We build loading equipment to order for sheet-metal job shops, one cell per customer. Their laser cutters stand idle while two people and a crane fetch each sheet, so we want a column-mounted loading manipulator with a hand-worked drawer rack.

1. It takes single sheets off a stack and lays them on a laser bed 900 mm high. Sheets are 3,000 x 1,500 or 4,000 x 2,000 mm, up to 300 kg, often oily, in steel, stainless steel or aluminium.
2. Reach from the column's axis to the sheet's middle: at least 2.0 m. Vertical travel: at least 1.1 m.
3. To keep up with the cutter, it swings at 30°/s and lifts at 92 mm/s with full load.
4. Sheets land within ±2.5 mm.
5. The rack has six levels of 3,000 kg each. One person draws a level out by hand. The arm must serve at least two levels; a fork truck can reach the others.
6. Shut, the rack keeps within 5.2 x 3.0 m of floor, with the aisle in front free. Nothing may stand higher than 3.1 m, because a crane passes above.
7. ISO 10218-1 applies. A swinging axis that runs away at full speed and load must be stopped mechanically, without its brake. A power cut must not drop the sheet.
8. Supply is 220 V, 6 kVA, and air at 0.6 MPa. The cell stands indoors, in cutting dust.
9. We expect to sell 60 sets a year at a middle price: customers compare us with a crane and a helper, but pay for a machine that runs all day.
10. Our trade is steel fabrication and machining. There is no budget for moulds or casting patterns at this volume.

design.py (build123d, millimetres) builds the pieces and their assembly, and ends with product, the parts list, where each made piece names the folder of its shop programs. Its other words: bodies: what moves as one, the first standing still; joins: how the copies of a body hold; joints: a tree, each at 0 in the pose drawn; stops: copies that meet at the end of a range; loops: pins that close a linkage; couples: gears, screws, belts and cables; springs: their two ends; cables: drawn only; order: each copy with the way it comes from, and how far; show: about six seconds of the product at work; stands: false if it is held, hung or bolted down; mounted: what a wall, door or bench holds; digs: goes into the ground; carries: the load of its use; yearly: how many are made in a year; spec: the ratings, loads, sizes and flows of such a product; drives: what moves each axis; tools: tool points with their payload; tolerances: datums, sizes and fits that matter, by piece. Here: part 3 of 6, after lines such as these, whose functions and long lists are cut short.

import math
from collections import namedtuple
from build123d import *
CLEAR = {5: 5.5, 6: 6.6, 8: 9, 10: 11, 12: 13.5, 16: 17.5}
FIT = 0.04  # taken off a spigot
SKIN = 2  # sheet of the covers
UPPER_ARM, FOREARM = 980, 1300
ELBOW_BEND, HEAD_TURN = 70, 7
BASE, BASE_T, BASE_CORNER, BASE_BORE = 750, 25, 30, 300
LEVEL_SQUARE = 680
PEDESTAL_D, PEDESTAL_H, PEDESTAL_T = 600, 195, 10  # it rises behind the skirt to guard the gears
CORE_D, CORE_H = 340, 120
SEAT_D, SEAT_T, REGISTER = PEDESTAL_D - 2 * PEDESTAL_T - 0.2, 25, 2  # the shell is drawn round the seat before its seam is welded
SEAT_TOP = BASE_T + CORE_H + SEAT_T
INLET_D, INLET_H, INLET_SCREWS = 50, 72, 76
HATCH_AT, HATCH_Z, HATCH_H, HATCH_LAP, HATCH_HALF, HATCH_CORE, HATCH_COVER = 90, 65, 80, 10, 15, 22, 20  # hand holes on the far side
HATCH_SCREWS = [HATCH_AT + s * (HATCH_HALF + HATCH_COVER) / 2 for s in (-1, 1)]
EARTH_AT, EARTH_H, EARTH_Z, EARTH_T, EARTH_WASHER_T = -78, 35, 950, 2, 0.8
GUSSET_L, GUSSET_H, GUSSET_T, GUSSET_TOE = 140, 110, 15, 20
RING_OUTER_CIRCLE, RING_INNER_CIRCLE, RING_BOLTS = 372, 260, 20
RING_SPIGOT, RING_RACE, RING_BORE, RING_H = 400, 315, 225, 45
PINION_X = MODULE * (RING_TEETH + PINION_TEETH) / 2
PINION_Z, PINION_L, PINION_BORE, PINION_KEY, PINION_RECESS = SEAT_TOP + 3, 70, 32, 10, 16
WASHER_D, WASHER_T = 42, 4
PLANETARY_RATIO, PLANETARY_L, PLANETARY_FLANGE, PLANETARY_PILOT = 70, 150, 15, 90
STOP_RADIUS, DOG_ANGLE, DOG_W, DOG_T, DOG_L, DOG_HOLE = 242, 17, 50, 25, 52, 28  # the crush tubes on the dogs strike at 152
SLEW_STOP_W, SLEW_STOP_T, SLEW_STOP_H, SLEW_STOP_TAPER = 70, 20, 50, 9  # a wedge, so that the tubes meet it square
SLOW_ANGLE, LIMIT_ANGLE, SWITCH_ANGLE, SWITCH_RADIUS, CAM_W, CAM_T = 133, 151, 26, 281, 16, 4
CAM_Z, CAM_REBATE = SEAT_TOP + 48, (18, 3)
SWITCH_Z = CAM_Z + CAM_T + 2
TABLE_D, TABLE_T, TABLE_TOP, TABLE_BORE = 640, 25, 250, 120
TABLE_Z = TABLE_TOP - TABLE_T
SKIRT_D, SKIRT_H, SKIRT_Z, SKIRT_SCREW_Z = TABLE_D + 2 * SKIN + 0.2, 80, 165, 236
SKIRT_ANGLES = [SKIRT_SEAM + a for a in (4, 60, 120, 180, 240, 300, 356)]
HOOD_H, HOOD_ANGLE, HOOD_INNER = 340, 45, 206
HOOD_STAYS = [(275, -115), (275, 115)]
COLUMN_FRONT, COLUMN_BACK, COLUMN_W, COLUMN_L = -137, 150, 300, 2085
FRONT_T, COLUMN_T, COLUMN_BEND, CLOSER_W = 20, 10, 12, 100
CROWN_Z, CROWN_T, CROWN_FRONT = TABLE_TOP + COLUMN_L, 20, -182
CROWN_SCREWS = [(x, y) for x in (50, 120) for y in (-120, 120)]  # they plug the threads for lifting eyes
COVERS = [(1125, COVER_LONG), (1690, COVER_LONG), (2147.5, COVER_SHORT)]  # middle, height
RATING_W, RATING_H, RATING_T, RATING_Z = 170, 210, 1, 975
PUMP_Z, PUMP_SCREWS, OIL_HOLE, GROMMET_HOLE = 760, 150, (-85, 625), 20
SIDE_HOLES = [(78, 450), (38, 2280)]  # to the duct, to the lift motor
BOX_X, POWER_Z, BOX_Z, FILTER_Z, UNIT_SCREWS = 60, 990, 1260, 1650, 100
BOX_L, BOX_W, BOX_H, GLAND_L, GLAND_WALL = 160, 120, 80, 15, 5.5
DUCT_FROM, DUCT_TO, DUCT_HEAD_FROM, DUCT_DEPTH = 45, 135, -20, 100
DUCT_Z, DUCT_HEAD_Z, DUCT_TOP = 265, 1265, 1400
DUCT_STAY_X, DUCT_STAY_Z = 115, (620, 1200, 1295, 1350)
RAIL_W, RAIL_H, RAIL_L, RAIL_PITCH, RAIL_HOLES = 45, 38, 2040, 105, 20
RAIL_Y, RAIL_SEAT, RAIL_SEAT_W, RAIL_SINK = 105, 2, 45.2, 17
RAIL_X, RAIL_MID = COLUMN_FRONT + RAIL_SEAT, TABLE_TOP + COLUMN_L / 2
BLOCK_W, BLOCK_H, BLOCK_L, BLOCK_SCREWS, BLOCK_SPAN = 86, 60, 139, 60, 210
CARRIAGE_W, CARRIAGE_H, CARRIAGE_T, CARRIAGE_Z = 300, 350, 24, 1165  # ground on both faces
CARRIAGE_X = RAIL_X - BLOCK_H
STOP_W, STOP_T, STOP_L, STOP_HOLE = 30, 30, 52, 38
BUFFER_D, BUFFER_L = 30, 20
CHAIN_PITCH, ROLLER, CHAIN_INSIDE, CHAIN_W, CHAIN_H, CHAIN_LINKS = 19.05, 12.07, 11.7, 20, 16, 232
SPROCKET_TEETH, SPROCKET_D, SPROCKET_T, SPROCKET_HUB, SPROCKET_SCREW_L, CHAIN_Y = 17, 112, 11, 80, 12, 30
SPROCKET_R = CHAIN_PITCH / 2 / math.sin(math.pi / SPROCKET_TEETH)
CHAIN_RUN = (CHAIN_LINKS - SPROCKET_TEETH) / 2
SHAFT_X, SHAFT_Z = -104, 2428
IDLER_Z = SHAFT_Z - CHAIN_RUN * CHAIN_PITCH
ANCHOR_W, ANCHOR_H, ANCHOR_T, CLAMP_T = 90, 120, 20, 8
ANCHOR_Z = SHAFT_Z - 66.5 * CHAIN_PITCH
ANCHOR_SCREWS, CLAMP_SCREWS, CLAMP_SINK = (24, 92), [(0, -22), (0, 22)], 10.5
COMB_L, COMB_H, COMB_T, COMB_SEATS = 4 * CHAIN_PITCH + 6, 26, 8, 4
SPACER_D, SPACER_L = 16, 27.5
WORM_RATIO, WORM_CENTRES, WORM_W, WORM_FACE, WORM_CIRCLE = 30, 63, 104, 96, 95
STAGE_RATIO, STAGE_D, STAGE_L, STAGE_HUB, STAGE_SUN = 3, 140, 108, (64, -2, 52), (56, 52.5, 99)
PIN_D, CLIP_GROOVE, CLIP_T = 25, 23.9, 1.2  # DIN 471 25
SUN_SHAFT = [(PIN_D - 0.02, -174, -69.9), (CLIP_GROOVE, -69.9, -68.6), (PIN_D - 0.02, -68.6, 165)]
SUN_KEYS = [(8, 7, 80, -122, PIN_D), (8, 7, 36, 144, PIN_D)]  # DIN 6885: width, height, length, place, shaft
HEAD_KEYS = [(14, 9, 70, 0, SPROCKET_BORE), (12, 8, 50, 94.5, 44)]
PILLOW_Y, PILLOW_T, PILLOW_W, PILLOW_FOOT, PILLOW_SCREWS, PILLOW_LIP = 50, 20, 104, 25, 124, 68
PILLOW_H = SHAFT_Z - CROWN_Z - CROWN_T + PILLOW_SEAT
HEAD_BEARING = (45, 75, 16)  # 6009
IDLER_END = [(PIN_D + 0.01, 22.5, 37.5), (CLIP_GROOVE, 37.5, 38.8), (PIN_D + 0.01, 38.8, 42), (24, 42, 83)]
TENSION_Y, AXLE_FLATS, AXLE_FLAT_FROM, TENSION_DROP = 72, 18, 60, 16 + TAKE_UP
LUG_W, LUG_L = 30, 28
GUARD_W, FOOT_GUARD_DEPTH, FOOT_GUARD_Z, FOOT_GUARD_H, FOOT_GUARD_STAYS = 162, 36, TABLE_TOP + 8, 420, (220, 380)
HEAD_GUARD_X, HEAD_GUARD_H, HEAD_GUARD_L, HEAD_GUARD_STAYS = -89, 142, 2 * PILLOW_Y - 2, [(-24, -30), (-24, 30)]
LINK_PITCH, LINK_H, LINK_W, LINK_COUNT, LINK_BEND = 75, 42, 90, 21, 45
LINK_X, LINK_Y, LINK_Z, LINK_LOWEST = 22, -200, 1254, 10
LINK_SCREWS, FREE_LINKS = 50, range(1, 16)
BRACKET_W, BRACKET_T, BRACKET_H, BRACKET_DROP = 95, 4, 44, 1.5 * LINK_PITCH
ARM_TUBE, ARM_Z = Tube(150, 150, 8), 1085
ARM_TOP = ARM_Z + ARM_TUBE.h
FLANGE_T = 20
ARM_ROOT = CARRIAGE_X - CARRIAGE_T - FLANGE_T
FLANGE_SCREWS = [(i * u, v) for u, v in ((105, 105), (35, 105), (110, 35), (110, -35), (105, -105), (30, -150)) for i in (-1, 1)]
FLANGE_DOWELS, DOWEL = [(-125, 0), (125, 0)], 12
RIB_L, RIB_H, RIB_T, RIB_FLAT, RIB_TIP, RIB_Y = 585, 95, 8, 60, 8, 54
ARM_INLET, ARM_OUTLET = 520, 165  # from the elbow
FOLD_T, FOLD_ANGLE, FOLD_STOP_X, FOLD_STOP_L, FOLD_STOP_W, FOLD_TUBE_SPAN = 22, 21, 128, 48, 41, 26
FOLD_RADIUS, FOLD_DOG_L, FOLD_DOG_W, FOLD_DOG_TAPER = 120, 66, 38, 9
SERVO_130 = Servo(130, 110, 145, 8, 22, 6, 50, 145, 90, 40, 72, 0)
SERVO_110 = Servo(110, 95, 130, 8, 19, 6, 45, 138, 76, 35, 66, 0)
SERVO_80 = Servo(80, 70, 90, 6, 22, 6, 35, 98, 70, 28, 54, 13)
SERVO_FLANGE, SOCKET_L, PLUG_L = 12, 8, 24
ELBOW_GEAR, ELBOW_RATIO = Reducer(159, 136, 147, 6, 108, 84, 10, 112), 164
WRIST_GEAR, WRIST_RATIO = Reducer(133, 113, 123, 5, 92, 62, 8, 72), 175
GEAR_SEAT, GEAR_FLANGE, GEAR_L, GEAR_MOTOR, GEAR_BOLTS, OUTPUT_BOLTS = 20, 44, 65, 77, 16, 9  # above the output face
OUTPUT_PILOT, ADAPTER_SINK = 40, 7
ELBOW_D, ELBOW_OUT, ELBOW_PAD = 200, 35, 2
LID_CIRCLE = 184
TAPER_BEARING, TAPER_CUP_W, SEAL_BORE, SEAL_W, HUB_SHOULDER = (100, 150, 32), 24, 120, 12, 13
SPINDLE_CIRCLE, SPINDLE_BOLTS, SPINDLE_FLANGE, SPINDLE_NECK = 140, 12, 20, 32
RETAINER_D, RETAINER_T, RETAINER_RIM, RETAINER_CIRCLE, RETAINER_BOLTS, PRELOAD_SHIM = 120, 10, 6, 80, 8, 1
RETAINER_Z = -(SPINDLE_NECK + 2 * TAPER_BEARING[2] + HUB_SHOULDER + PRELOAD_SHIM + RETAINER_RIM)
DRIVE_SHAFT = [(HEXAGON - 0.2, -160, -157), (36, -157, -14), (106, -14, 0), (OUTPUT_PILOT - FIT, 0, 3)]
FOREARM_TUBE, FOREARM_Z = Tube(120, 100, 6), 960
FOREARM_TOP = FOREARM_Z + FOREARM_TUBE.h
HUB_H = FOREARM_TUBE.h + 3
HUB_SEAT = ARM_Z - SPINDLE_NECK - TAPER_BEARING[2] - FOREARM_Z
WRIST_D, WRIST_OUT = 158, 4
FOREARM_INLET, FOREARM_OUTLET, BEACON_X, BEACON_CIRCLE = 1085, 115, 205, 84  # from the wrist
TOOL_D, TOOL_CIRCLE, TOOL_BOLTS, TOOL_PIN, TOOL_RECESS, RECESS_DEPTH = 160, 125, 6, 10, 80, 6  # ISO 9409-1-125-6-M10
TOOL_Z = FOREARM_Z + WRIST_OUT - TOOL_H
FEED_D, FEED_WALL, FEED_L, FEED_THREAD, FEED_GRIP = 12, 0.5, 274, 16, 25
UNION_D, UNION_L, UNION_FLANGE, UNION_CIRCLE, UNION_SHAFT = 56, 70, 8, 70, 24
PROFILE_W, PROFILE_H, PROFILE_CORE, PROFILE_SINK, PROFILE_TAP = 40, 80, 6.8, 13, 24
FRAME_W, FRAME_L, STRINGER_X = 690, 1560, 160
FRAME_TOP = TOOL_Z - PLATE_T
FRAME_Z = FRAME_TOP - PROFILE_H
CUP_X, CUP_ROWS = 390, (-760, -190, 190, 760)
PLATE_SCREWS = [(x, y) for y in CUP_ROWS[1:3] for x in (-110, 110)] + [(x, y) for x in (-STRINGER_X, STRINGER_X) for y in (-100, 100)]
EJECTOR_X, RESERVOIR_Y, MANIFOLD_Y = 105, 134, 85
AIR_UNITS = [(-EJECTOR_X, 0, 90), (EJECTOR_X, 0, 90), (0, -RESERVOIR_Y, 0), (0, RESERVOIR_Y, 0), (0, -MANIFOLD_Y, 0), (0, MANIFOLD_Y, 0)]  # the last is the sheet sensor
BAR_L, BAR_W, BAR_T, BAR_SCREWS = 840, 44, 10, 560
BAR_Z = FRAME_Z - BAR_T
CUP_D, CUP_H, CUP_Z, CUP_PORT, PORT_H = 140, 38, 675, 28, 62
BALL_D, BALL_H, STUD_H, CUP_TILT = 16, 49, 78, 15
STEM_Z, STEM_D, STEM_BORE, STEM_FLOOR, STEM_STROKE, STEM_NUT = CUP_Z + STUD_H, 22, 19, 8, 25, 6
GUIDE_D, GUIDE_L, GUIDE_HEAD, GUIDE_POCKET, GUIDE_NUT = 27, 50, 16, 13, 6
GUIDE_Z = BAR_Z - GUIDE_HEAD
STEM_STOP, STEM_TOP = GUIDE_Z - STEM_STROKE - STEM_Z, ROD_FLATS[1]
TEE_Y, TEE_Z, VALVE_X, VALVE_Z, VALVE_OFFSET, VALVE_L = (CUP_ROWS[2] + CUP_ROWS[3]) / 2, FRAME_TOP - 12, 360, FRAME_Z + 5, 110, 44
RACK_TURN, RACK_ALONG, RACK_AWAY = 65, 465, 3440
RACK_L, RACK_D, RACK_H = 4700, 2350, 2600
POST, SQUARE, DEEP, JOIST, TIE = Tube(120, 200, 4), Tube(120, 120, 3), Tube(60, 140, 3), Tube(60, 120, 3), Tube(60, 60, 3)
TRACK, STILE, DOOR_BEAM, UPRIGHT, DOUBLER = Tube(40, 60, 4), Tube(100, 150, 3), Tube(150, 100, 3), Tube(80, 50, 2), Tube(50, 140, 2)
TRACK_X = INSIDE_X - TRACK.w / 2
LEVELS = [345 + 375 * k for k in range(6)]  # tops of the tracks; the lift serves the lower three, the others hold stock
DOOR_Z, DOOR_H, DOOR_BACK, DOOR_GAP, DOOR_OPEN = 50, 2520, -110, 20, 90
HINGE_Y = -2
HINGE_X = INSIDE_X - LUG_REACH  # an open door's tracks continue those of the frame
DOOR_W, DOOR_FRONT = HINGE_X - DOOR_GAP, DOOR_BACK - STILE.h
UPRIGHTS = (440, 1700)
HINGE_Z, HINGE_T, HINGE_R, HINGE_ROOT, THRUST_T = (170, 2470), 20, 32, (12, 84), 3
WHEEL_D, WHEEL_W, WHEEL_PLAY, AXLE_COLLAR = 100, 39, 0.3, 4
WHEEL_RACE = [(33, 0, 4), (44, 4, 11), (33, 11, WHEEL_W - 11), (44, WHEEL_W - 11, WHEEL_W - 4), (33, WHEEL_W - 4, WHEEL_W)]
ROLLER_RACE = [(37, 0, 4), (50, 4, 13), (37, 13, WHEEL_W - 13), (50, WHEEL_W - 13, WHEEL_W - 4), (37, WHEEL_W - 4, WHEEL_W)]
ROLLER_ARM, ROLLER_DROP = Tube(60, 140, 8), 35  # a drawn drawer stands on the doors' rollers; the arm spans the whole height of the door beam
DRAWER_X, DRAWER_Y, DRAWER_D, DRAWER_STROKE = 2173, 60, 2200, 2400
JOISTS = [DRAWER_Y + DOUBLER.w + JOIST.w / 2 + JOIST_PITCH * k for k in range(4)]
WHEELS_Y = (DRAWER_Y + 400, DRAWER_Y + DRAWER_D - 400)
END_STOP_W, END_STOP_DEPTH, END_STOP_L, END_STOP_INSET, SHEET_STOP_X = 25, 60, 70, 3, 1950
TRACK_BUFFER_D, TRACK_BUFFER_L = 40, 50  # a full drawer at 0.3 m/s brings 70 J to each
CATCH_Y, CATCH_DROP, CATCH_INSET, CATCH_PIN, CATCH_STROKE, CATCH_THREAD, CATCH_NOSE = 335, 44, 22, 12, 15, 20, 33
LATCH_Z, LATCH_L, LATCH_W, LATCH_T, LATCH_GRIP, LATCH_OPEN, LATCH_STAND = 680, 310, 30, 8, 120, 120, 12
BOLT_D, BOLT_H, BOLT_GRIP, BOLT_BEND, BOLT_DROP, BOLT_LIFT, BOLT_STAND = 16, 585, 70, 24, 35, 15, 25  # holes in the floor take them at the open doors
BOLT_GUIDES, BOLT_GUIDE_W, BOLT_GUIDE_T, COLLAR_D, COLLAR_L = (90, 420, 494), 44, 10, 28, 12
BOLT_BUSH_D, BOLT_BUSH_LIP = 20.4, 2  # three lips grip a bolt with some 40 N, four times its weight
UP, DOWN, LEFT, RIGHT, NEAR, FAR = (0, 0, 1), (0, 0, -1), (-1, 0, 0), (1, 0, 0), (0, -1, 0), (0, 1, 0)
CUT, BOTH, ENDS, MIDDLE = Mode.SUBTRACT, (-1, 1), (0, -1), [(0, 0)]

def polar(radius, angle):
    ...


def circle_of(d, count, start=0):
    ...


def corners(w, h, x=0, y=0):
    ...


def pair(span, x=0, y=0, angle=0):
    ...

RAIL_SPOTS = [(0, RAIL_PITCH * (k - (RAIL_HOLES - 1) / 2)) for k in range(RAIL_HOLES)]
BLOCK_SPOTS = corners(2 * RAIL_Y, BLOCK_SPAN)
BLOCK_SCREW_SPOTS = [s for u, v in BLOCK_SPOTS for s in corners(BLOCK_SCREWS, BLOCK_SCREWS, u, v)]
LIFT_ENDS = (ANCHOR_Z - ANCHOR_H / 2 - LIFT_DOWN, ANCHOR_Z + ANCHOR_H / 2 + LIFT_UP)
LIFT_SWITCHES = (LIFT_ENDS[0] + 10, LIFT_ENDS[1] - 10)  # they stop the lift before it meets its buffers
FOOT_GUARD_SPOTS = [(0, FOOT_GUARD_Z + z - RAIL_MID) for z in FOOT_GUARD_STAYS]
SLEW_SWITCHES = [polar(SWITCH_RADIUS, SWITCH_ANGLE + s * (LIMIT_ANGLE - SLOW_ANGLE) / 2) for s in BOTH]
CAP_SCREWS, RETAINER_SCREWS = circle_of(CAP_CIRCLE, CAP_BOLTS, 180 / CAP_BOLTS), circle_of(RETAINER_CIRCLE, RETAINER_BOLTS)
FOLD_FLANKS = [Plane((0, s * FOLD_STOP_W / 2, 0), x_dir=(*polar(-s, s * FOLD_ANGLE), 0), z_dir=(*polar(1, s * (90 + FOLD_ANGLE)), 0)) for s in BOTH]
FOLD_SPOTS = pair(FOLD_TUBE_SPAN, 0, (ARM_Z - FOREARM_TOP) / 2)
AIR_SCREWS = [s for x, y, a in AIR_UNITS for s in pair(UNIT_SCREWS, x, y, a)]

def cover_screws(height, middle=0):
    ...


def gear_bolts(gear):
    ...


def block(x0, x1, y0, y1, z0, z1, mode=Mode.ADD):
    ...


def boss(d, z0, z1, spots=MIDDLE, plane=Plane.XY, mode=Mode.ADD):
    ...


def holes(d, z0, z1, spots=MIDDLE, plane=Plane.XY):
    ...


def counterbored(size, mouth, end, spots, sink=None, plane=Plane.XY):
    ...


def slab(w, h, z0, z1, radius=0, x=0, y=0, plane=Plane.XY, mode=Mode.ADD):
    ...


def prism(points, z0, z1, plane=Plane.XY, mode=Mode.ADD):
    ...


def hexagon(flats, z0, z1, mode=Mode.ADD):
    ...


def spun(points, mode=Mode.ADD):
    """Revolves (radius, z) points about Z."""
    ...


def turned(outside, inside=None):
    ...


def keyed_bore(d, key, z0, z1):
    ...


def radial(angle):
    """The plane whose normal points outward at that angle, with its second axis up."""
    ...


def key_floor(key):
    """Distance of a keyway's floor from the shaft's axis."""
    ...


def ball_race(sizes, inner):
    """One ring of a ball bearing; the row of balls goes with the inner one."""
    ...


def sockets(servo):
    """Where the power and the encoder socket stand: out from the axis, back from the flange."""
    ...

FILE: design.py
def make_worm():
    with BuildPart() as p:
        turned([(36, -WORM_FACE - 59.5, -6)])
        keyed_bore(SERVO_130.shaft, SERVO_130.key, -SERVO_130.shaft_length - 1, -6)
    return p.part


def make_stage_case():
    hub_d, _, hub_end = STAGE_HUB
    with BuildPart() as p:
        turned([(PILLOW_LIP - FIT, -3, 0), (STAGE_D, 0, STAGE_L - 14), (STAGE_D - 50, STAGE_L - 14, STAGE_L)])
        holes(8, 0, 18, circle_of(WORM_CIRCLE, 4, 45))
        holes(hub_d + 0.3, -3, hub_end)
        holes(STAGE_D - 24, hub_end - 12.5, hub_end + 0.5)
        holes(STAGE_SUN[0] + 0.3, hub_end, STAGE_SUN[2] + 0.5)
    return p.part


def make_stage_carrier():
    _, start, end = STAGE_HUB
    width, _, _, _, bore = HEAD_KEYS[1]
    with BuildPart() as p:
        boss(*STAGE_HUB)
        boss(STAGE_D - 26, end - 12, end)
        keyed_bore(bore, width, start, end)
    return p.part


def make_stage_sun():
    with BuildPart() as p:
        turned([STAGE_SUN])
        keyed_bore(PIN_D, SUN_KEYS[1][0], STAGE_SUN[1], SUN_SHAFT[-1][2] + 0.3 - PILLOW_Y - PILLOW_T)
    return p.part


def reducer_case(gear):
    with BuildPart() as p:
        turned([(gear.pilot - FIT, 4, GEAR_SEAT), (gear.flange, GEAR_SEAT, GEAR_FLANGE), (gear.pilot - FIT, GEAR_FLANGE, GEAR_FLANGE + 6)])
        holes(gear.output + 0.1, 0, GEAR_L)
        holes(gear.output + 10.1, GEAR_SEAT + 0.9, GEAR_FLANGE - 8.9)
        with Locations((0, 0, 12), (0, 0, GEAR_FLANGE - 1)):
            Torus(gear.output / 2, 4.55, mode=CUT)
        holes(CLEAR[gear.screw], GEAR_SEAT, GEAR_FLANGE, gear_bolts(gear))
    return p.part


def reducer_carrier(gear, hollow=False):
    """Output carrier with its two rows of main bearings and its cycloid discs."""
    with BuildPart() as p:
        boss(gear.output, 0, GEAR_FLANGE + 6)
        boss(min(gear.back, gear.output), GEAR_FLANGE + 6, GEAR_L)
        boss(gear.output + 10, GEAR_SEAT + 1, GEAR_FLANGE - 9)
        with Locations((0, 0, 12), (0, 0, GEAR_FLANGE - 1)):
            Torus(gear.output / 2, 4.5)
        holes(OUTPUT_PILOT, 0, 4)
        holes(38, 0 if hollow else 8, GEAR_L)
        holes(gear.out_screw, 0, 20, circle_of(gear.out_circle, OUTPUT_BOLTS))
    return p.part


def rail_section(play=0):
    w = RAIL_W / 2 + play
    half = [(w, 0), (w, 11), (w - 6, 17), (w - 6, 22), (w, 28), (w, RAIL_H - 4 + play), (w - 4, RAIL_H + play)]
    return half + [(-x, z) for x, z in half[::-1]]


def make_guide_rail():
    with BuildPart() as p:
        prism(rail_section(), -RAIL_L / 2, RAIL_L / 2, Plane.XZ)
        counterbored(12, RAIL_H, 0, RAIL_SPOTS, RAIL_SINK)
    return p.part


def make_guide_block():
    with BuildPart() as p:
        slab(BLOCK_W, 97, 9.5, BLOCK_H)
        slab(BLOCK_W - 2, BLOCK_L, 10, BLOCK_H - 1)
        prism(rail_section(0.04), -BLOCK_L, BLOCK_L, Plane.XZ, CUT)
        holes(10, BLOCK_H, BLOCK_H - 17, corners(BLOCK_SCREWS, BLOCK_SCREWS))
    return p.part


def sprocket_teeth():
    """The toothed disc, with a roller seat toward -X."""
    with BuildSketch(Plane.XY.offset(-SPROCKET_T / 2)) as outline:
        Circle(SPROCKET_D / 2)
        with PolarLocations(SPROCKET_R, SPROCKET_TEETH, 180):
            Circle(ROLLER / 2 + 0.05, mode=CUT)
            Polygon((-3, -5.2), (8, -11.5), (8, 11.5), (-3, 5.2), align=None, mode=CUT)
    extrude(outline.sketch, SPROCKET_T)


def make_head_sprocket():
    width, _, _, _, bore = HEAD_KEYS[0]
    with BuildPart() as p:
        sprocket_teeth()
        boss(SPROCKET_HUB, 0.2 - CHAIN_Y, 0)
        keyed_bore(bore, width, -CHAIN_Y, SPROCKET_T)
        holes(8, 0, SPROCKET_HUB, [(0, -18)], Plane.YZ)
    return p.part


def make_idler_sprocket():
    with BuildPart() as p:
        sprocket_teeth()
        holes(50, -SPROCKET_T, SPROCKET_T)
        with Locations((0, 0, -7.5)):
            add(ball_race((25, 52, 15), False))
    return p.part


def make_lift_chain():
    span, step = CHAIN_RUN * CHAIN_PITCH, 360 / SPROCKET_TEETH
    half = [(-SPROCKET_R, span / 2 - k * CHAIN_PITCH) for k in range(math.ceil(CHAIN_RUN))]
    half += [(x, y - span / 2) for x, y in (polar(SPROCKET_R, 180 + (k + 0.5) * step) for k in range(SPROCKET_TEETH // 2))]
    with BuildPart() as p:
        with BuildSketch(Plane.XY.offset(CHAIN_INSIDE / 2), Plane.XY.offset(-CHAIN_W / 2)):
            SlotCenterToCenter(span, 2 * SPROCKET_R + CHAIN_H, rotation=90)
            SlotCenterToCenter(span, 2 * SPROCKET_R - CHAIN_H, rotation=90, mode=CUT)
        extrude(amount=(CHAIN_W - CHAIN_INSIDE) / 2)
        boss(ROLLER, -CHAIN_INSIDE / 2, CHAIN_INSIDE / 2, half + [(-x, -y) for x, y in half])
    return p.part


def energy_link(end=False):
    """Hangs from its eyes at the origin; its pins lie one pitch lower."""
    r, out, middle = LINK_H / 2, LINK_W / 2, -LINK_PITCH / 2
    with BuildPart() as p:
        for s in BOTH:
            boss(LINK_H, s * (out - 4), s * out, plane=Plane.XZ)
            block(-r, r, s * (out - 4), s * out, middle, 0)
            block(-r, r, s * (out - 9), s * out, middle - 8, middle + 8)
            block(-r, r, s * (out - 8), s * (out - 4.2), -LINK_PITCH, middle)
            boss(LINK_H, s * (out - 8), s * (out - 4.2), [(0, -LINK_PITCH)], Plane.XZ)
            boss(12, s * (out - 8), s * out, [(0, -LINK_PITCH)], Plane.XZ)
            block(s * (r - 4), s * r, 8.5 - out, out - 8.5, middle - 20, middle + 20)
        holes(12.2, -out, out, plane=Plane.XZ)
        if end:
            block(r - 12, r, 8.5 - out, out - 8.5, middle - 10, middle + 10)
            holes(6, 0, r, pair(LINK_SCREWS, 0, middle), Plane.YZ)
    return p.part


# Bought electric and air units


def make_base_connector():
    with BuildPart() as p:
        slab(58, INLET_SCREWS + 20, 0, 6, 20)
        turned([(INLET_D - 2, -30, 1), (54, 1, 24), (46, 24, 32)])
        holes(CLEAR[6], 0, 6, pair(INLET_SCREWS, angle=90))
    return p.part


def air_unit(length, width, height, ports=()):
    """A housing that hangs on two M6 screws, with push-in ports underneath."""
    with BuildPart() as p:
        slab(length, width, 0, -height, 4)
        holes(6, 0, -14, pair(UNIT_SCREWS))
        if ports:
            boss(16, -height, -height - 10, [(x, 0) for x in ports])
    return p.part


def terminal_box(glands):
    with BuildPart() as p:
        slab(BOX_L, BOX_W, 0, -BOX_H, 3)
        holes(6, 0, -14, pair(UNIT_SCREWS))
        for end, across, out, d in glands.values():
            boss(d + 2 * GLAND_WALL, end * BOX_L / 2, end * (BOX_L / 2 + GLAND_L), [(across, -out)], Plane.YZ)
    return p.part


def make_filter_regulator():
    with BuildPart() as p:
        slab(130, 50, 0, -16, 4)
        slab(54, 54, -16, -68, 6)
        boss(44, -110, 70, [(0, -42)], Plane.YZ)
        boss(40, -68, -82)
        holes(6, 0, -14, pair(UNIT_SCREWS))
    return p.part


def make_vacuum_reservoir():
    with BuildPart() as p:
        boss(68, -125, 125, [(0, -44)], Plane.YZ)
        fillet(p.edges().filter_by(GeomType.CIRCLE), 20)
        slab(UNIT_SCREWS + 24, 24, 0, -18)
        holes(6, 0, -14, pair(UNIT_SCREWS))
    return p.part


def make_union_case():
    with BuildPart() as p:
        turned([(UNION_D, -UNION_L, -UNION_FLANGE), (UNION_CIRCLE + 14, -UNION_FLANGE, 0)])
        holes(CLEAR[6], 0, -UNION_FLANGE, circle_of(UNION_CIRCLE, 3))
        holes(UNION_SHAFT + 0.1, 0, 8 - UNION_L)
        holes(UNION_SHAFT + 12.1, -9.9, -20.1)
    return p.part


def make_union_shaft():
    with BuildPart() as p:
        boss(UNION_SHAFT, 0, 9 - UNION_L)
        boss(UNION_SHAFT + 12, -10, -20)
        holes(FEED_D + 0.1, 0, -FEED_GRIP)
    return p.part


def make_feed_fitting():
    with BuildPart() as p:
        boss(FEED_THREAD, -10, 0)
        hexagon(22, 0, 18)
        holes(FEED_D, -10, 15)
        holes(FEED_D - 2 * FEED_WALL, 15, 18)
        fillet(p.edges().filter_by(GeomType.CIRCLE).sort_by(Axis.Z)[-1], 2)
    return p.part


def push_in(ways):
    """A union for 10 mm tube, with a socket along each way."""
    with BuildPart() as p:
        Sphere(9.5)
        for way in ways:
            boss(17, 0, 22, plane=Plane((0, 0, 0), z_dir=way))
        for way in ways:
            holes(10, 10, 22, plane=Plane((0, 0, 0), z_dir=way))
            holes(7, 0, 10, plane=Plane((0, 0, 0), z_dir=way))
        Sphere(4.5, mode=CUT)
    return p.part


def make_cup_valve():
    with BuildPart() as p:
        turned([(17, -VALVE_L / 2, -8), (20, -8, 8), (17, 8, VALVE_L / 2)], [(10, -VALVE_L / 2, -10), (7, -10, 10), (10, 10, VALVE_L / 2)])
    return p.part


def make_suction_cup():
    with BuildPart() as p:
        with BuildSketch(Plane.XZ):
            with BuildLine():
                Polyline((50, 20), (48, CUP_H - 4), (43, CUP_H), (0, CUP_H), (0, 14), (36, 13), (CUP_D / 2 - 4, 0), (CUP_D / 2, 0), (CUP_D / 2, 2))
                RadiusArc((CUP_D / 2, 2), (50, 20), -90)
            make_face()
        revolve(axis=Axis.Z)
        holes(7, 0, CUP_H, [(0, CUP_PORT)])
    return p.part


def make_cup_holder():
    with BuildPart() as p:
        turned([(76, CUP_H, CUP_H + 5), (28, CUP_H + 5, BALL_H + 5)])
        boss(15, CUP_H, PORT_H, [(0, CUP_PORT)])
        holes(7, CUP_H, PORT_H, [(0, CUP_PORT)])
        holes(10, PORT_H - 18, PORT_H, [(0, CUP_PORT)])
        with Locations((0, 0, BALL_H)):
            Sphere(BALL_D / 2 + 0.05, mode=CUT)
    return p.part


def make_ball_stud():
    with BuildPart() as p:
        hexagon(19, STUD_H - 18, STUD_H)
        boss(BALL_D / 2, BALL_H, STUD_H - 18)
        with Locations((0, 0, BALL_H)):
            Sphere(BALL_D / 2)
        holes(8, STUD_H - 14, STUD_H)
    return p.part


def make_oil_pump():
    with BuildPart() as p:
        slab(PUMP_SCREWS + 24, 40, 0, 6, 5)
        block(-50, 50, -10, 20, 6, 26)
        slab(126, 84, 12, -76, 8, y=68, plane=Plane.XZ)
        slab(134, 92, 12, 6, 8, y=68, plane=Plane.XZ)
        slab(14, 52, 12, -8, 3, -62, 68, Plane.XZ)
        boss(14, 0, 124, [(0, -4)])
        boss(14, -72, -60, [(45, 40)], Plane.YZ)
        holes(CLEAR[6], 0, 6, pair(PUMP_SCREWS))
    return p.part


def make_oil_tank():
    with BuildPart() as p:
        slab(122, 80, 12, 105, 12, y=68, plane=Plane.XZ)
        slab(116, 74, 12, 102, 9, y=68, plane=Plane.XZ, mode=CUT)
    return p.part


def make_beacon_base():
    with BuildPart() as p:
        turned([(98, 0, 6), (68, 6, 48)])
        holes(CLEAR[6], 0, 6, pair(BEACON_CIRCLE))
    return p.part


def make_beacon_lens():
    with BuildPart() as p:
        spun([(31, 48), (37, 48), (37, 60), (35, 138), (29, 146), (0, 148), (0, 145), (27, 143), (32, 136)])
    return p.part


def wheel(race, *tread):
    with BuildPart() as p:
        turned(tread)
        for d, z0, z1 in race:
            holes(d + 0.1, z0 - 0.05, z1 + 0.05)
    return p.part


def make_drawer_wheel():
    return wheel(WHEEL_RACE, (WHEEL_D + 25, 0, 9.2), (WHEEL_D, 9.2, WHEEL_W))

def make_door_roller():
    return wheel(ROLLER_RACE, (WHEEL_D, 0, WHEEL_W))


def wheel_race(race):
    """The inner rings of a wheel's two bearings, with their balls and spacer."""
    with BuildPart() as p:
        for step in race:
            boss(*step)
        holes(PIN_D, 0, WHEEL_W)
    return p.part


def sheet_pack(length, width, height, bearer=0):
    with BuildPart() as p:
        block(-length / 2, length / 2, 0, width, bearer, bearer + height)
        for k in range(-2, 3) if bearer else ():
            slab(80, width, 0, bearer, x=k * length / 4.5, y=width / 2)
    return p.part


# Where each copy stands


def facing(way, x=0, y=0, z=0):
    """A place whose Z points along way; where that is level, its Y points up."""
    across = Vector(UP).cross(Vector(way))
    return Plane((x, y, z), x_dir=across if across.length else RIGHT, z_dir=way).location


def on(place, spots, z=0, under=False):
    """Places at spots of a face; under turns them over."""
    return [place * Pos(u, v, z) * Rot(180 * under, 0, 0) for u, v in spots]


def up(place, z):
    return place * Pos(0, 0, z)


def chain_bends(lift=0):
    """The angle at each pin of the energy chain."""
    lowest = LINK_LOWEST - lift / 2 / LINK_PITCH
    return [LINK_BEND * min(1, max(0, (3 - abs(k - lowest)) / 2)) for k in range(LINK_COUNT)]


def chain_places():
    places = [Pos(LINK_X, LINK_Y, LINK_Z + LINK_PITCH)]
    for bend in chain_bends():
        places.append(up(places[-1], -LINK_PITCH) * Rot(0, bend, 0))
    return places


ORIGIN, OVER = Pos(), Rot(180, 0, 0)
INLET = facing(NEAR, 0, -PEDESTAL_D / 2, BASE_T + INLET_H)
EARTHS = [radial(EARTH_AT).location * Pos(0, BASE_T + EARTH_H, CORE_D / 2 - PEDESTAL_T - 0.15) * Rot(0, 180, 0), facing(RIGHT, COLUMN_FRONT + FRONT_T, 0, EARTH_Z)]
TRUNK_CLAMP_Z = FOOT_GUARD_Z + FOOT_GUARD_STAYS[1]
PLANETARY = Pos(PINION_X, 0, TABLE_TOP)
SLEW_STOP_HEEL = (SLEW_STOP_T + SLEW_STOP_W * math.tan(math.radians(SLEW_STOP_TAPER))) / 2  # its outer corners lie against the shell
SLEW_STOP = Rot(0, 0, 180) * Pos(math.sqrt((PEDESTAL_D / 2 - PEDESTAL_T) ** 2 - SLEW_STOP_HEEL ** 2) - SLEW_STOP_W / 2, 0, SEAT_TOP)
DOGS = [Rot(0, 0, s * DOG_ANGLE) * Pos(STOP_RADIUS, -s * DOG_T / 2, TABLE_Z) * Rot(0, 0, 180 * (s < 0)) * OVER for s in BOTH]
RAILS = on(facing(LEFT, RAIL_X, 0, RAIL_MID), pair(2 * RAIL_Y))
CARRIAGE = facing(LEFT, CARRIAGE_X, 0, CARRIAGE_Z)
ANCHOR = facing(LEFT, CARRIAGE_X + ANCHOR_T, 0, ANCHOR_Z)
SHAFT = Pos(SHAFT_X, 0, SHAFT_Z) * Rot(-90, 0, 0)
SPROCKETS = [up(SHAFT, -CHAIN_Y) * OVER, up(SHAFT, CHAIN_Y)]
STAGE = up(SHAFT, PILLOW_Y + PILLOW_T)
PILLOWS = [facing((0, -s, 0), SHAFT_X, s * (PILLOW_Y + PILLOW_T), SHAFT_Z) for s in BOTH]
WORM_BOX = facing(NEAR, SHAFT_X, -PILLOW_Y - PILLOW_T, SHAFT_Z)
IDLER = facing(NEAR, SHAFT_X, 0, IDLER_Z)
PUMP = facing(RIGHT, COLUMN_BACK, 0, PUMP_Z)
WALL_UNITS = [facing(FAR, BOX_X, COLUMN_W / 2 - COLUMN_T, z) * Rot(0, 0, 90) for z in (POWER_Z, BOX_Z, FILTER_Z)]
FIXED_END, *LINKS = chain_places()
BRACKETS = [facing(way, *(end * Pos(LINK_H / 2, 0, -LINK_PITCH / 2)).position) for way, end in ((RIGHT, FIXED_END), (LEFT, LINKS[-1]))]
ELBOW = Pos(-UPPER_ARM, 0, 0)
BENT = ELBOW * Rot(0, 0, ELBOW_BEND)
FOLD_STOP = ELBOW * Pos(FOLD_STOP_X, 0, ARM_Z) * OVER
WRIST = BENT * Pos(-FOREARM, 0, 0)
FRAME = Pos(WRIST.position) * Rot(0, 0, HEAD_TURN)
ELBOW_FACE, WRIST_FACE = ARM_Z + ELBOW_OUT, FOREARM_Z + WRIST_OUT
TAPERS = [up(ELBOW, FOREARM_Z + HUB_SEAT), up(ELBOW, FOREARM_Z + HUB_SEAT - HUB_SHOULDER) * OVER]
SLEW_MOTOR = up(PLANETARY, PLANETARY_L) * Rot(0, 0, 90)
LIFT_MOTOR = Pos(SHAFT_X + WORM_FACE, -PILLOW_Y - PILLOW_T - WORM_W / 2, SHAFT_Z + WORM_CENTRES) * Rot(0, 90, 0)
ELBOW_MOTOR, WRIST_MOTOR = up(ELBOW, ELBOW_FACE + GEAR_MOTOR), up(WRIST, WRIST_FACE + GEAR_MOTOR)
MOTORS = [(SLEW_MOTOR, SERVO_130), (LIFT_MOTOR, SERVO_130), (ELBOW_MOTOR, SERVO_110), (WRIST_MOTOR, SERVO_80)]
PROFILE_Z = FRAME_Z + PROFILE_H / 2
SIDES = [FRAME * facing((0, -s, 0), s * (FRAME_W - PROFILE_W) / 2, 0, PROFILE_Z) for s in BOTH]
CROSSES = [FRAME * facing((math.copysign(1, y), 0, 0), 0, y, PROFILE_Z) for y in CUP_ROWS]
CUPS = [FRAME * Pos(s * CUP_X, y, 0) * Rot(0, 0, 180 * (y > 0)) for s in BOTH for y in CUP_ROWS]
VALVES = [FRAME * facing((0, math.copysign(1, y), 0), s * VALVE_X, y - math.copysign(VALVE_OFFSET, y), VALVE_Z) for s in BOTH for y in CUP_ROWS]
# Tees: between the outer cups of each end, between the inner cups of each side, and under each ejector
TEES = [FRAME * facing((0, s, 0), 0, s * TEE_Y, TEE_Z) * Rot(0, 0, 90) for s in BOTH] + on(FRAME, pair(2 * VALVE_X)[::-1], VALVE_Z)
TEES += [FRAME * Pos(s * EJECTOR_X, 0, FRAME_Z - 30) * Rot(0, 0, 90 * (s > 0)) * OVER for s in BOTH]
BAR_SCREW_SPOTS = [s for y in CUP_ROWS for s in pair(BAR_SCREWS, 0, y)]
UNITS = [FRAME * Pos(x, y, FRAME_TOP) * Rot(0, 0, a) for x, y, a in AIR_UNITS]
RACK = Rot(0, 0, RACK_TURN) * Pos(-RACK_ALONG, RACK_AWAY, 0)
POST_X, POSTS_Y = (RACK_L - POST.w) / 2, (POST.h / 2, RACK_D - POST.h / 2)
DOOR_Y, STILES = DOOR_BACK - STILE.h / 2, (HINGE_X - STILE.w / 2, DOOR_GAP + STILE.w / 2)
HINGES = [RACK * Pos(s * HINGE_X, HINGE_Y, z) for s in BOTH for z in HINGE_Z]
AXLES = [RACK * facing((s, 0, 0), s * DRAWER_X, y, z + WHEEL_D / 2) for z in LEVELS for s in BOTH for y in WHEELS_Y]
ROLLER_X = UPRIGHTS[0] / 2
ROLLERS = [RACK * facing((s, 0, 0), s * (ROLLER_X + ROLLER_ARM.w / 2), DOOR_BACK + WHEEL_D / 2 + 10, WHEEL_D / 2) for s in BOTH]
LATCH = RACK * facing(NEAR, -STILES[1], DOOR_FRONT, LATCH_Z)
BOLT_X, BOLT_Y = STILES[1] - BOLT_GUIDE_W / 2, DOOR_FRONT - BOLT_STAND
SOCKET_SPOTS = pair(2 * BOLT_X, 0, BOLT_Y)
BOLTS = [RACK * Pos(s * BOLT_X, BOLT_Y, 0) for s in BOTH]
COLLARS = [up(b, BOLT_GUIDES[1] + BOLT_GUIDE_T + BOLT_BUSH_LIP + BOLT_DROP) for b in BOLTS]
DRAWER_FRONT = JOISTS[0] - JOIST.w / 2
CATCHES = [RACK * facing(RIGHT, DRAWER_X - CATCH_INSET, CATCH_Y, z - CATCH_DROP) for z in LEVELS]
STOP_REACH = (WHEEL_D + END_STOP_DEPTH) / 2 + TRACK_BUFFER_L
OUT_STOP_X = HINGE_X - (DRAWER_STROKE - WHEELS_Y[0] + STOP_REACH + HINGE_Y)
END_STOPS = [RACK * Pos(s * (TRACK_X - END_STOP_INSET), WHEELS_Y[1] + STOP_REACH, z) for s in BOTH for z in LEVELS]
END_STOPS += [RACK * Pos(s * OUT_STOP_X, DOOR_BACK + TRACK.w / 2 + END_STOP_INSET, z) * Rot(0, 0, 90 * s) for s in BOTH for z in LEVELS]


def lug_place(hinge, angle, over):
    return hinge * Rot(0, 0, angle) * (up(ORIGIN, HINGE_T) * OVER if over else ORIGIN)


def key_place(key):
    return SHAFT * Pos(key_floor(key), 0, key[3])


LUGS = [lug_place(h, 180 * (k < 2), k < 2) for k, h in enumerate(HINGES)] + [lug_place(up(h, HINGE_T + THRUST_T), -90, k > 1) for k, h in enumerate(HINGES)]


def joint_screws(member, joints):
    return on(member * Plane.YZ.location, [(s * PROFILE_W / 2, z) for z in joints for s in BOTH], PROFILE_W / 2 - PROFILE_SINK)


AT = {
    # Base
    "Base plate": [ORIGIN],
    "Pedestal core": [up(ORIGIN, BASE_T)],
    "Ring seat": [up(ORIGIN, SEAT_TOP - SEAT_T)],
    "Pedestal shell": [up(ORIGIN, BASE_T)],
    "Pedestal cover": [up(ORIGIN, BASE_T + HATCH_Z - HATCH_H / 2 - HATCH_LAP)],
    "Pedestal cover screw": [radial(a).location * Pos(0, BASE_T + HATCH_Z, PEDESTAL_D / 2 + SKIN) for a in HATCH_SCREWS],
    "Earth lug": EARTHS,
    "Earth washer": [up(p, EARTH_T) for p in EARTHS],
    "Earth screw": [up(p, EARTH_T + EARTH_WASHER_T) for p in EARTHS],
    "Core grommet": [facing(FAR, 0, PEDESTAL_T + 2.5 - CORE_D / 2, BASE_T + INLET_H)],
    "Gusset": [Rot(0, 0, a) * facing(NEAR, PEDESTAL_D / 2, GUSSET_T / 2, BASE_T) for a in range(45, 360, 90)],
    "Stop block": [facing(LEFT, COLUMN_FRONT, 0, z + s * (BUFFER_L + STOP_T / 2)) for s, z in zip(BOTH, LIFT_ENDS)],
    "Slew stop": [SLEW_STOP],
    "Slew cam": [Pos(0, 0, CAM_Z) * Rot(0, 0, 180 + SWITCH_ANGLE)],
    "Buffer": [facing((0, 0, -s), COLUMN_FRONT - STOP_HOLE, 0, z + s * BUFFER_L) for s, z in zip(BOTH, LIFT_ENDS)],
    "Levelling screw": on(ORIGIN, corners(LEVEL_SQUARE, LEVEL_SQUARE), BASE_T + 1),
    "Base connector": [INLET],
    # Slew
    "Slewing ring gear": [up(ORIGIN, SEAT_TOP - REGISTER)],
    "Slewing ring inner": [up(ORIGIN, SEAT_TOP - REGISTER)],
    "Ring screw": on(ORIGIN, circle_of(RING_OUTER_CIRCLE, RING_BOLTS), SEAT_TOP - REGISTER + RING_H - 17),
    "Turntable": [up(ORIGIN, TABLE_Z)],
    "Turntable screw": on(ORIGIN, circle_of(RING_INNER_CIRCLE, RING_BOLTS), TABLE_Z + REGISTER - 50, True),
    "Stop dog": DOGS,
    "Slew crush tube": [dog * facing(NEAR, 0, -DOG_T / 2, DOG_HOLE) for dog in DOGS],
    "Skirt": [up(ORIGIN, SKIRT_Z)],
    "Skirt screw": [radial(a).location * Pos(0, SKIRT_SCREW_Z, SKIRT_D / 2) for a in SKIRT_ANGLES],
    "Planetary case": [PLANETARY],
    "Planetary carrier": [PLANETARY],
    "Planetary sun": [SLEW_MOTOR],
    "Pinion": [Pos(PINION_X, 0, PINION_Z)],
    "Pinion retainer": [facing(DOWN, PINION_X, 0, PINION_Z + PINION_RECESS)],
    "Pinion screw, thread lock": [facing(DOWN, PINION_X, 0, PINION_Z + PINION_RECESS - WASHER_T)],
    "Slew motor": [SLEW_MOTOR],
    "Slew rotor": [SLEW_MOTOR],
    "Hood shell": [up(ORIGIN, TABLE_TOP)],
    "Hood side": [Rot(0, 0, s * HOOD_ANGLE) * facing(NEAR, HOOD_INNER, SKIN * (s > 0), TABLE_TOP) for s in BOTH],
    "Hood lid": [up(ORIGIN, TABLE_TOP + HOOD_H)],
    "Hood stay": on(ORIGIN, HOOD_STAYS, TABLE_TOP),
    "Hood screw": on(ORIGIN, HOOD_STAYS, TABLE_TOP + HOOD_H + SKIN),
    "Planetary screw": on(PLANETARY, circle_of(SERVO_130.circle, 4, 45), PLANETARY_FLANGE),
    "Proximity switch": on(ORIGIN, SLEW_SWITCHES, SWITCH_Z) + [facing(RIGHT, COLUMN_FRONT, 0, z) for z in LIFT_SWITCHES],
    "Switch nut": on(ORIGIN, SLEW_SWITCHES, TABLE_TOP) + [facing(RIGHT, COLUMN_FRONT + FRONT_T, 0, z) for z in LIFT_SWITCHES],
    # Column
    "Column front": [facing(LEFT, COLUMN_FRONT + FRONT_T, 0, RAIL_MID)],
    "Column shell": [Pos(COLUMN_FRONT + FRONT_T, 0, TABLE_TOP)],
    "Column strip": [Pos(COLUMN_FRONT + FRONT_T + CLOSER_W / 2, (COLUMN_W - COLUMN_T) / 2, TABLE_TOP)],
    "Head plate": [up(ORIGIN, CROWN_Z)],
    "Head plate screw": on(ORIGIN, CROWN_SCREWS, CROWN_Z + CROWN_T),
    "Long cover": [facing(RIGHT, COLUMN_BACK, 0, z) for z, _ in COVERS[:2]],
    "Short cover": [facing(RIGHT, COLUMN_BACK, 0, COVERS[2][0])],
    "Cover screw": on(facing(RIGHT, COLUMN_BACK), [s for z, h in COVERS for s in cover_screws(h, z)], SKIN),
    "Rating plate": [facing(RIGHT, COLUMN_BACK + SKIN, 0, RATING_Z)],
    "Oil pump": [PUMP],
    "Oil tank": [PUMP],
    "Pump grommet": on(facing(RIGHT), [OIL_HOLE], COLUMN_BACK),
    "Trunk clamp": [facing(RIGHT, COLUMN_FRONT + FRONT_T, 0, TRUNK_CLAMP_Z)],
    "Power box": WALL_UNITS[:1],
    "Junction box": WALL_UNITS[1:2],
    "Filter regulator": WALL_UNITS[2:],
    "Wall screw": [p for u in WALL_UNITS for p in on(u, pair(UNIT_SCREWS), COLUMN_T)],
    "Cable duct": [Pos((DUCT_FROM + DUCT_TO) / 2, -COLUMN_W / 2, DUCT_Z) * Rot(0, 0, -90)],
    "Duct head": [Pos((DUCT_HEAD_FROM + DUCT_TO) / 2, -COLUMN_W / 2, DUCT_HEAD_Z) * Rot(0, 0, -90)],
    "Duct lid": [Pos((DUCT_HEAD_FROM + DUCT_TO) / 2, -(COLUMN_W + DUCT_DEPTH) / 2, DUCT_TOP)],
    "Duct stay": [facing(NEAR, DUCT_STAY_X, -COLUMN_W / 2, z) for z in DUCT_STAY_Z],
    "Duct screw": [facing(FAR, DUCT_STAY_X, COLUMN_T - COLUMN_W / 2, z) for z in DUCT_STAY_Z],
    "Fixed chain bracket": BRACKETS[:1],
    "Moving chain bracket": BRACKETS[1:],
    "Energy chain end": [FIXED_END, LINKS[-1]],
    "Energy chain link": LINKS[:-1],
    "Fitting screw": on(INLET, pair(INLET_SCREWS, angle=90), 6)
    + on(PUMP, pair(PUMP_SCREWS), 6)
    + [p for b in BRACKETS for p in on(b, pair(LINK_SCREWS), BRACKET_T)]
    + on(WRIST, pair(BEACON_CIRCLE, BEACON_X), FOREARM_TOP + 6),
    # Lift
    "Guide rail": RAILS,
    "Guide block": on(CARRIAGE, BLOCK_SPOTS, -BLOCK_H),
    "Rail screw": [p for rail in RAILS for p in on(rail, RAIL_SPOTS, RAIL_H - RAIL_SINK)],
    "Bearing block": PILLOWS,
    "Bearing block screw": on(ORIGIN, corners(PILLOW_SCREWS, 2 * PILLOW_Y + PILLOW_T, SHAFT_X), SHAFT_Z - PILLOW_H + PILLOW_FOOT),
    "Head bearing outer": [up(p, PILLOW_T - HEAD_BEARING[2]) for p in PILLOWS],
    "Head bearing inner": [up(p, PILLOW_T - HEAD_BEARING[2]) for p in PILLOWS],
    "Head shaft": [SHAFT],
    "Sun shaft": [SHAFT],
    "Sun shaft circlip": [up(SHAFT, SUN_SHAFT[1][1] + 0.05)],
    "Gearbox key": [key_place(SUN_KEYS[0])],
    "Sun key": [key_place(SUN_KEYS[1])],
    "Sprocket key": [key_place(HEAD_KEYS[0])],
    "Carrier key": [key_place(HEAD_KEYS[1])],
    "Head sprocket": SPROCKETS,
    "Sprocket set screw": [p * facing(RIGHT, key_floor(HEAD_KEYS[0]) + HEAD_KEYS[0][1] + SPROCKET_SCREW_L, 0, -18) for p in SPROCKETS],
    "Worm case": [WORM_BOX],
    "Worm wheel": [WORM_BOX],
    "Worm": [LIFT_MOTOR],
    "Lift stage case": [STAGE],
    "Lift stage carrier": [STAGE],
    "Lift stage sun": [STAGE],
    "Gearbox screw": [p for pillow in PILLOWS for p in on(pillow, circle_of(WORM_CIRCLE, 4, 45), PILLOW_T - 9)],
    "Lift motor": [LIFT_MOTOR],
    "Lift rotor": [LIFT_MOTOR],
    "Tension lug": on(facing(RIGHT, COLUMN_FRONT + FRONT_T, 0, IDLER_Z - TENSION_DROP - LUG_W / 2), pair(2 * TENSION_Y)),
    "Idler axle": [IDLER * Rot(0, 0, 90)],
    "Idler bearing": [facing((0, s, 0), SHAFT_X, s * IDLER_END[0][1], IDLER_Z) for s in BOTH],
    "Idler circlip": [facing((0, s, 0), SHAFT_X, s * (IDLER_END[1][1] + 0.05), IDLER_Z) for s in BOTH],
    "Idler sprocket": [up(IDLER, -s * CHAIN_Y) * Rot(0, 0, 180) for s in BOTH],
    "Tension screw": on(ORIGIN, pair(2 * TENSION_Y, SHAFT_X, 0, 90), IDLER_Z + AXLE_FLATS / 2),
    "Tension nut": on(ORIGIN, pair(2 * TENSION_Y, SHAFT_X, 0, 90), IDLER_Z - AXLE_FLATS / 2, True),
    "Lift chain": [facing(NEAR, SHAFT_X, s * CHAIN_Y, (SHAFT_Z + IDLER_Z) / 2) for s in BOTH],
    "Foot guard": [Pos(COLUMN_FRONT, 0, FOOT_GUARD_Z) * Rot(0, 0, 180)],
    "Foot guard stay": on(facing(LEFT, COLUMN_FRONT, 0, RAIL_MID), FOOT_GUARD_SPOTS),
    "Head guard": [Plane((HEAD_GUARD_X, -HEAD_GUARD_L / 2, CROWN_Z + CROWN_T), x_dir=UP, z_dir=FAR).location],
    "Head guard stay": on(ORIGIN, HEAD_GUARD_STAYS, CROWN_Z + CROWN_T),
    "Guard screw": on(facing(LEFT, COLUMN_FRONT, 0, RAIL_MID), FOOT_GUARD_SPOTS, FOOT_GUARD_DEPTH) + on(ORIGIN, HEAD_GUARD_STAYS, CROWN_Z + CROWN_T + HEAD_GUARD_H),
    "Chain anchor": [ANCHOR],
    "Chain comb": [facing(NEAR, CARRIAGE_X + ANCHOR_T, s * CHAIN_Y + COMB_T / 2, ANCHOR_Z) * Rot(0, 0, -90) for s in BOTH],
    "Chain keeper": [up(ANCHOR, -SPACER_L - CLAMP_T)],
    "Keeper spacer": on(ANCHOR, CLAMP_SCREWS, -SPACER_L),
    "Keeper screw": on(ANCHOR, CLAMP_SCREWS, ANCHOR_T - 10),
    "Carriage plate": [CARRIAGE],
    "Block screw": on(CARRIAGE, BLOCK_SCREW_SPOTS, CARRIAGE_T - 11),
    "Anchor screw": on(ANCHOR, corners(*ANCHOR_SCREWS), ANCHOR_T + CARRIAGE_T - 11),
    # Link 1 and elbow
    "Root flange": [up(CARRIAGE, CARRIAGE_T)],
    "Root dowel": on(CARRIAGE, FLANGE_DOWELS, 2),
    "Root screw": on(CARRIAGE, FLANGE_SCREWS, CARRIAGE_T + FLANGE_T),
    "Upper arm tube": [up(ELBOW, ARM_Z + ARM_TUBE.h / 2)],
    "Arm rib": [facing(NEAR, ARM_ROOT, s * RIB_Y + RIB_T / 2, ARM_Z) * Rot(0, 0, 180) for s in BOTH],
    "Elbow housing": [up(ELBOW, ARM_Z)],
    "Elbow reducer case": [up(ELBOW, ELBOW_FACE)],
    "Elbow reducer carrier": [up(BENT, ELBOW_FACE)],
    "Elbow input gear": [ELBOW_MOTOR],
    "Elbow adapter": [up(ELBOW, ELBOW_FACE + GEAR_FLANGE)],
    "Elbow reducer screw": on(ELBOW_MOTOR, gear_bolts(ELBOW_GEAR), -ADAPTER_SINK),
    "Elbow motor": [ELBOW_MOTOR],
    "Elbow rotor": [ELBOW_MOTOR],
    "Elbow lid": [up(ELBOW, ARM_TOP)],
    "Lid screw": on(ELBOW, circle_of(LID_CIRCLE, 4, 45), ARM_TOP + SKIN),
    "Elbow shaft": [up(BENT, ELBOW_FACE)],
    "Elbow shaft screw": on(BENT, circle_of(ELBOW_GEAR.out_circle, OUTPUT_BOLTS), ELBOW_FACE + DRIVE_SHAFT[2][1], True),
    "Elbow spindle": [up(ELBOW, ARM_Z)],
    "Spindle screw": on(ELBOW, circle_of(SPINDLE_CIRCLE, SPINDLE_BOLTS), ARM_Z - SPINDLE_FLANGE + 11, True),
    "Seal sleeve": [up(ELBOW, ARM_Z - SPINDLE_NECK)],
    "Elbow bearing cone": TAPERS,
    "Elbow bearing cup": TAPERS,
    "Elbow seal": [up(ELBOW, FOREARM_Z + HUB_H - SEAL_W)],
    "Preload shim": [up(ELBOW, ARM_Z + RETAINER_Z + RETAINER_RIM)],
    "Bearing retainer": [up(ELBOW, ARM_Z + RETAINER_Z)],
    "Retainer screw, thread lock": on(ELBOW, RETAINER_SCREWS, ARM_Z + RETAINER_Z, True),
    "Fold stop": [FOLD_STOP],
    "Fold crush tube": [p for flank in FOLD_FLANKS for p in on(FOLD_STOP * flank.location, FOLD_SPOTS)],
    "Fold dog": [BENT * Rot(0, 0, 180) * Pos(FOLD_RADIUS, 0, FOREARM_TOP)],
    # Link 2 and wrist
    "Elbow hub": [up(BENT, FOREARM_Z)],
    "Drive cap": [up(BENT, FOREARM_Z)],
    "Drive cap screw": on(BENT, CAP_SCREWS, FOREARM_Z, True),
    "Forearm tube": [up(WRIST, FOREARM_Z + FOREARM_TUBE.h / 2)],
    "Wrist housing": [up(WRIST, FOREARM_Z)],
    "Wrist reducer case": [up(WRIST, WRIST_FACE)],
    "Wrist reducer carrier": [up(FRAME, WRIST_FACE)],
    "Wrist input gear": [WRIST_MOTOR],
    "Wrist adapter": [up(WRIST, WRIST_FACE + GEAR_FLANGE)],
    "Wrist reducer screw": on(WRIST_MOTOR, gear_bolts(WRIST_GEAR), -ADAPTER_SINK),
    "Wrist motor": [WRIST_MOTOR],
    "Wrist rotor": [WRIST_MOTOR],
    "Wrist motor screw": on(WRIST_MOTOR, circle_of(SERVO_80.circle, 4, 45), SERVO_FLANGE),
    "Motor screw": [p for place, servo in MOTORS[:3] for p in on(place, circle_of(servo.circle, 4, 45), SERVO_FLANGE)],
    "Motor plug": [place * facing(RIGHT, out, 0, back) for place, servo in MOTORS for out, back in sockets(servo)],
    "Beacon base": [WRIST * Pos(BEACON_X, 0, FOREARM_TOP)],
    "Beacon lens": [WRIST * Pos(BEACON_X, 0, FOREARM_TOP)],
    "Conduit bush": on(facing(NEAR), SIDE_HOLES, COLUMN_W / 2)
    + on(BRACKETS[1], [(0, -BRACKET_DROP)], BRACKET_T)
    + on(ELBOW, [(ARM_INLET, 0)], ARM_Z, True)
    + on(ELBOW, pair(60, ARM_OUTLET, 0, 90), ARM_TOP)
    + on(WRIST, [(FOREARM_INLET, 0), (FOREARM_OUTLET, 0)], FOREARM_TOP),
    "Tool flange": [up(FRAME, TOOL_Z)],
    "Tool flange screw": on(FRAME, circle_of(WRIST_GEAR.out_circle, OUTPUT_BOLTS), TOOL_Z + RECESS_DEPTH + 9, True),
    "Tool dowel": on(FRAME, [(TOOL_CIRCLE / 2, 0)], TOOL_Z + 12, True),
    # Suction frame
    "Hub plate": [up(FRAME, FRAME_TOP)],
    "Centring ring": [up(FRAME, TOOL_Z)],
    "Hub screw": on(FRAME, circle_of(TOOL_CIRCLE, TOOL_BOLTS, 30), FRAME_TOP, True),
    "Rotary union case": [up(FRAME, FRAME_TOP)],
    "Rotary union shaft": [up(WRIST, FRAME_TOP)],
    "Union screw": on(FRAME, circle_of(UNION_CIRCLE, 3), FRAME_TOP - UNION_FLANGE, True),
    "Feed tube": [up(WRIST, FRAME_TOP - FEED_GRIP)],
    "Feed fitting": [up(WRIST_MOTOR, SERVO_80.body + SERVO_80.cap_length)],
    "Side profile": SIDES,
    "End profile": CROSSES[::3],
    "Cross profile": CROSSES[1:3],
    "Stringer profile": [FRAME * facing(FAR, s * STRINGER_X, 0, PROFILE_Z) for s in BOTH],
    "Profile screw": [p for m in CROSSES[1:3] for p in joint_screws(m, (-STRINGER_X, STRINGER_X))] + [p for m in SIDES for p in joint_screws(m, CUP_ROWS)],
    "Profile cap": [up(m * Rot(a, 0, 0), FRAME_L / 2) for m in SIDES for a in (0, 180)],
    "Slot nut": [p * Rot(0, 0, 90 * (k > 3)) for k, p in enumerate(on(FRAME, PLATE_SCREWS, FRAME_TOP))] + on(FRAME, BAR_SCREW_SPOTS, FRAME_Z, True),
    "Plate screw": on(FRAME, PLATE_SCREWS, TOOL_Z),
    "Cup bar": on(FRAME, [(0, y) for y in CUP_ROWS], FRAME_Z, True),
    "Bar screw": on(FRAME, BAR_SCREW_SPOTS, BAR_Z, True),
    "Stem guide": [up(c, GUIDE_Z) for c in CUPS],
    "Guide nut": [up(c, FRAME_Z) for c in CUPS],
    "Stem spring": [up(c, STEM_Z + STEM_STOP) for c in CUPS],
    "Cup stem": [up(c, STEM_Z) for c in CUPS],
    "Stem nut, thread lock": [up(c, GUIDE_Z + GUIDE_L) for c in CUPS],
    "Hanger spring": [up(c, STEM_Z + STEM_FLOOR) for c in CUPS],
    "Hanger rod": [up(c, STEM_Z) for c in CUPS],

    "Ball stud": [up(c, CUP_Z) for c in CUPS],
    "Suction cup": [up(c, CUP_Z) for c in CUPS],
    "Cup holder": [up(c, CUP_Z) for c in CUPS],
    "Cup valve": VALVES,
    "Tube tee": TEES,
    "Vacuum ejector": UNITS[:2],
    "Vacuum reservoir": UNITS[2:4],
    "Air manifold": UNITS[4:5],
    "Sheet sensor": UNITS[5:],
    "Unit screw": on(FRAME, AIR_SCREWS, TOOL_Z),
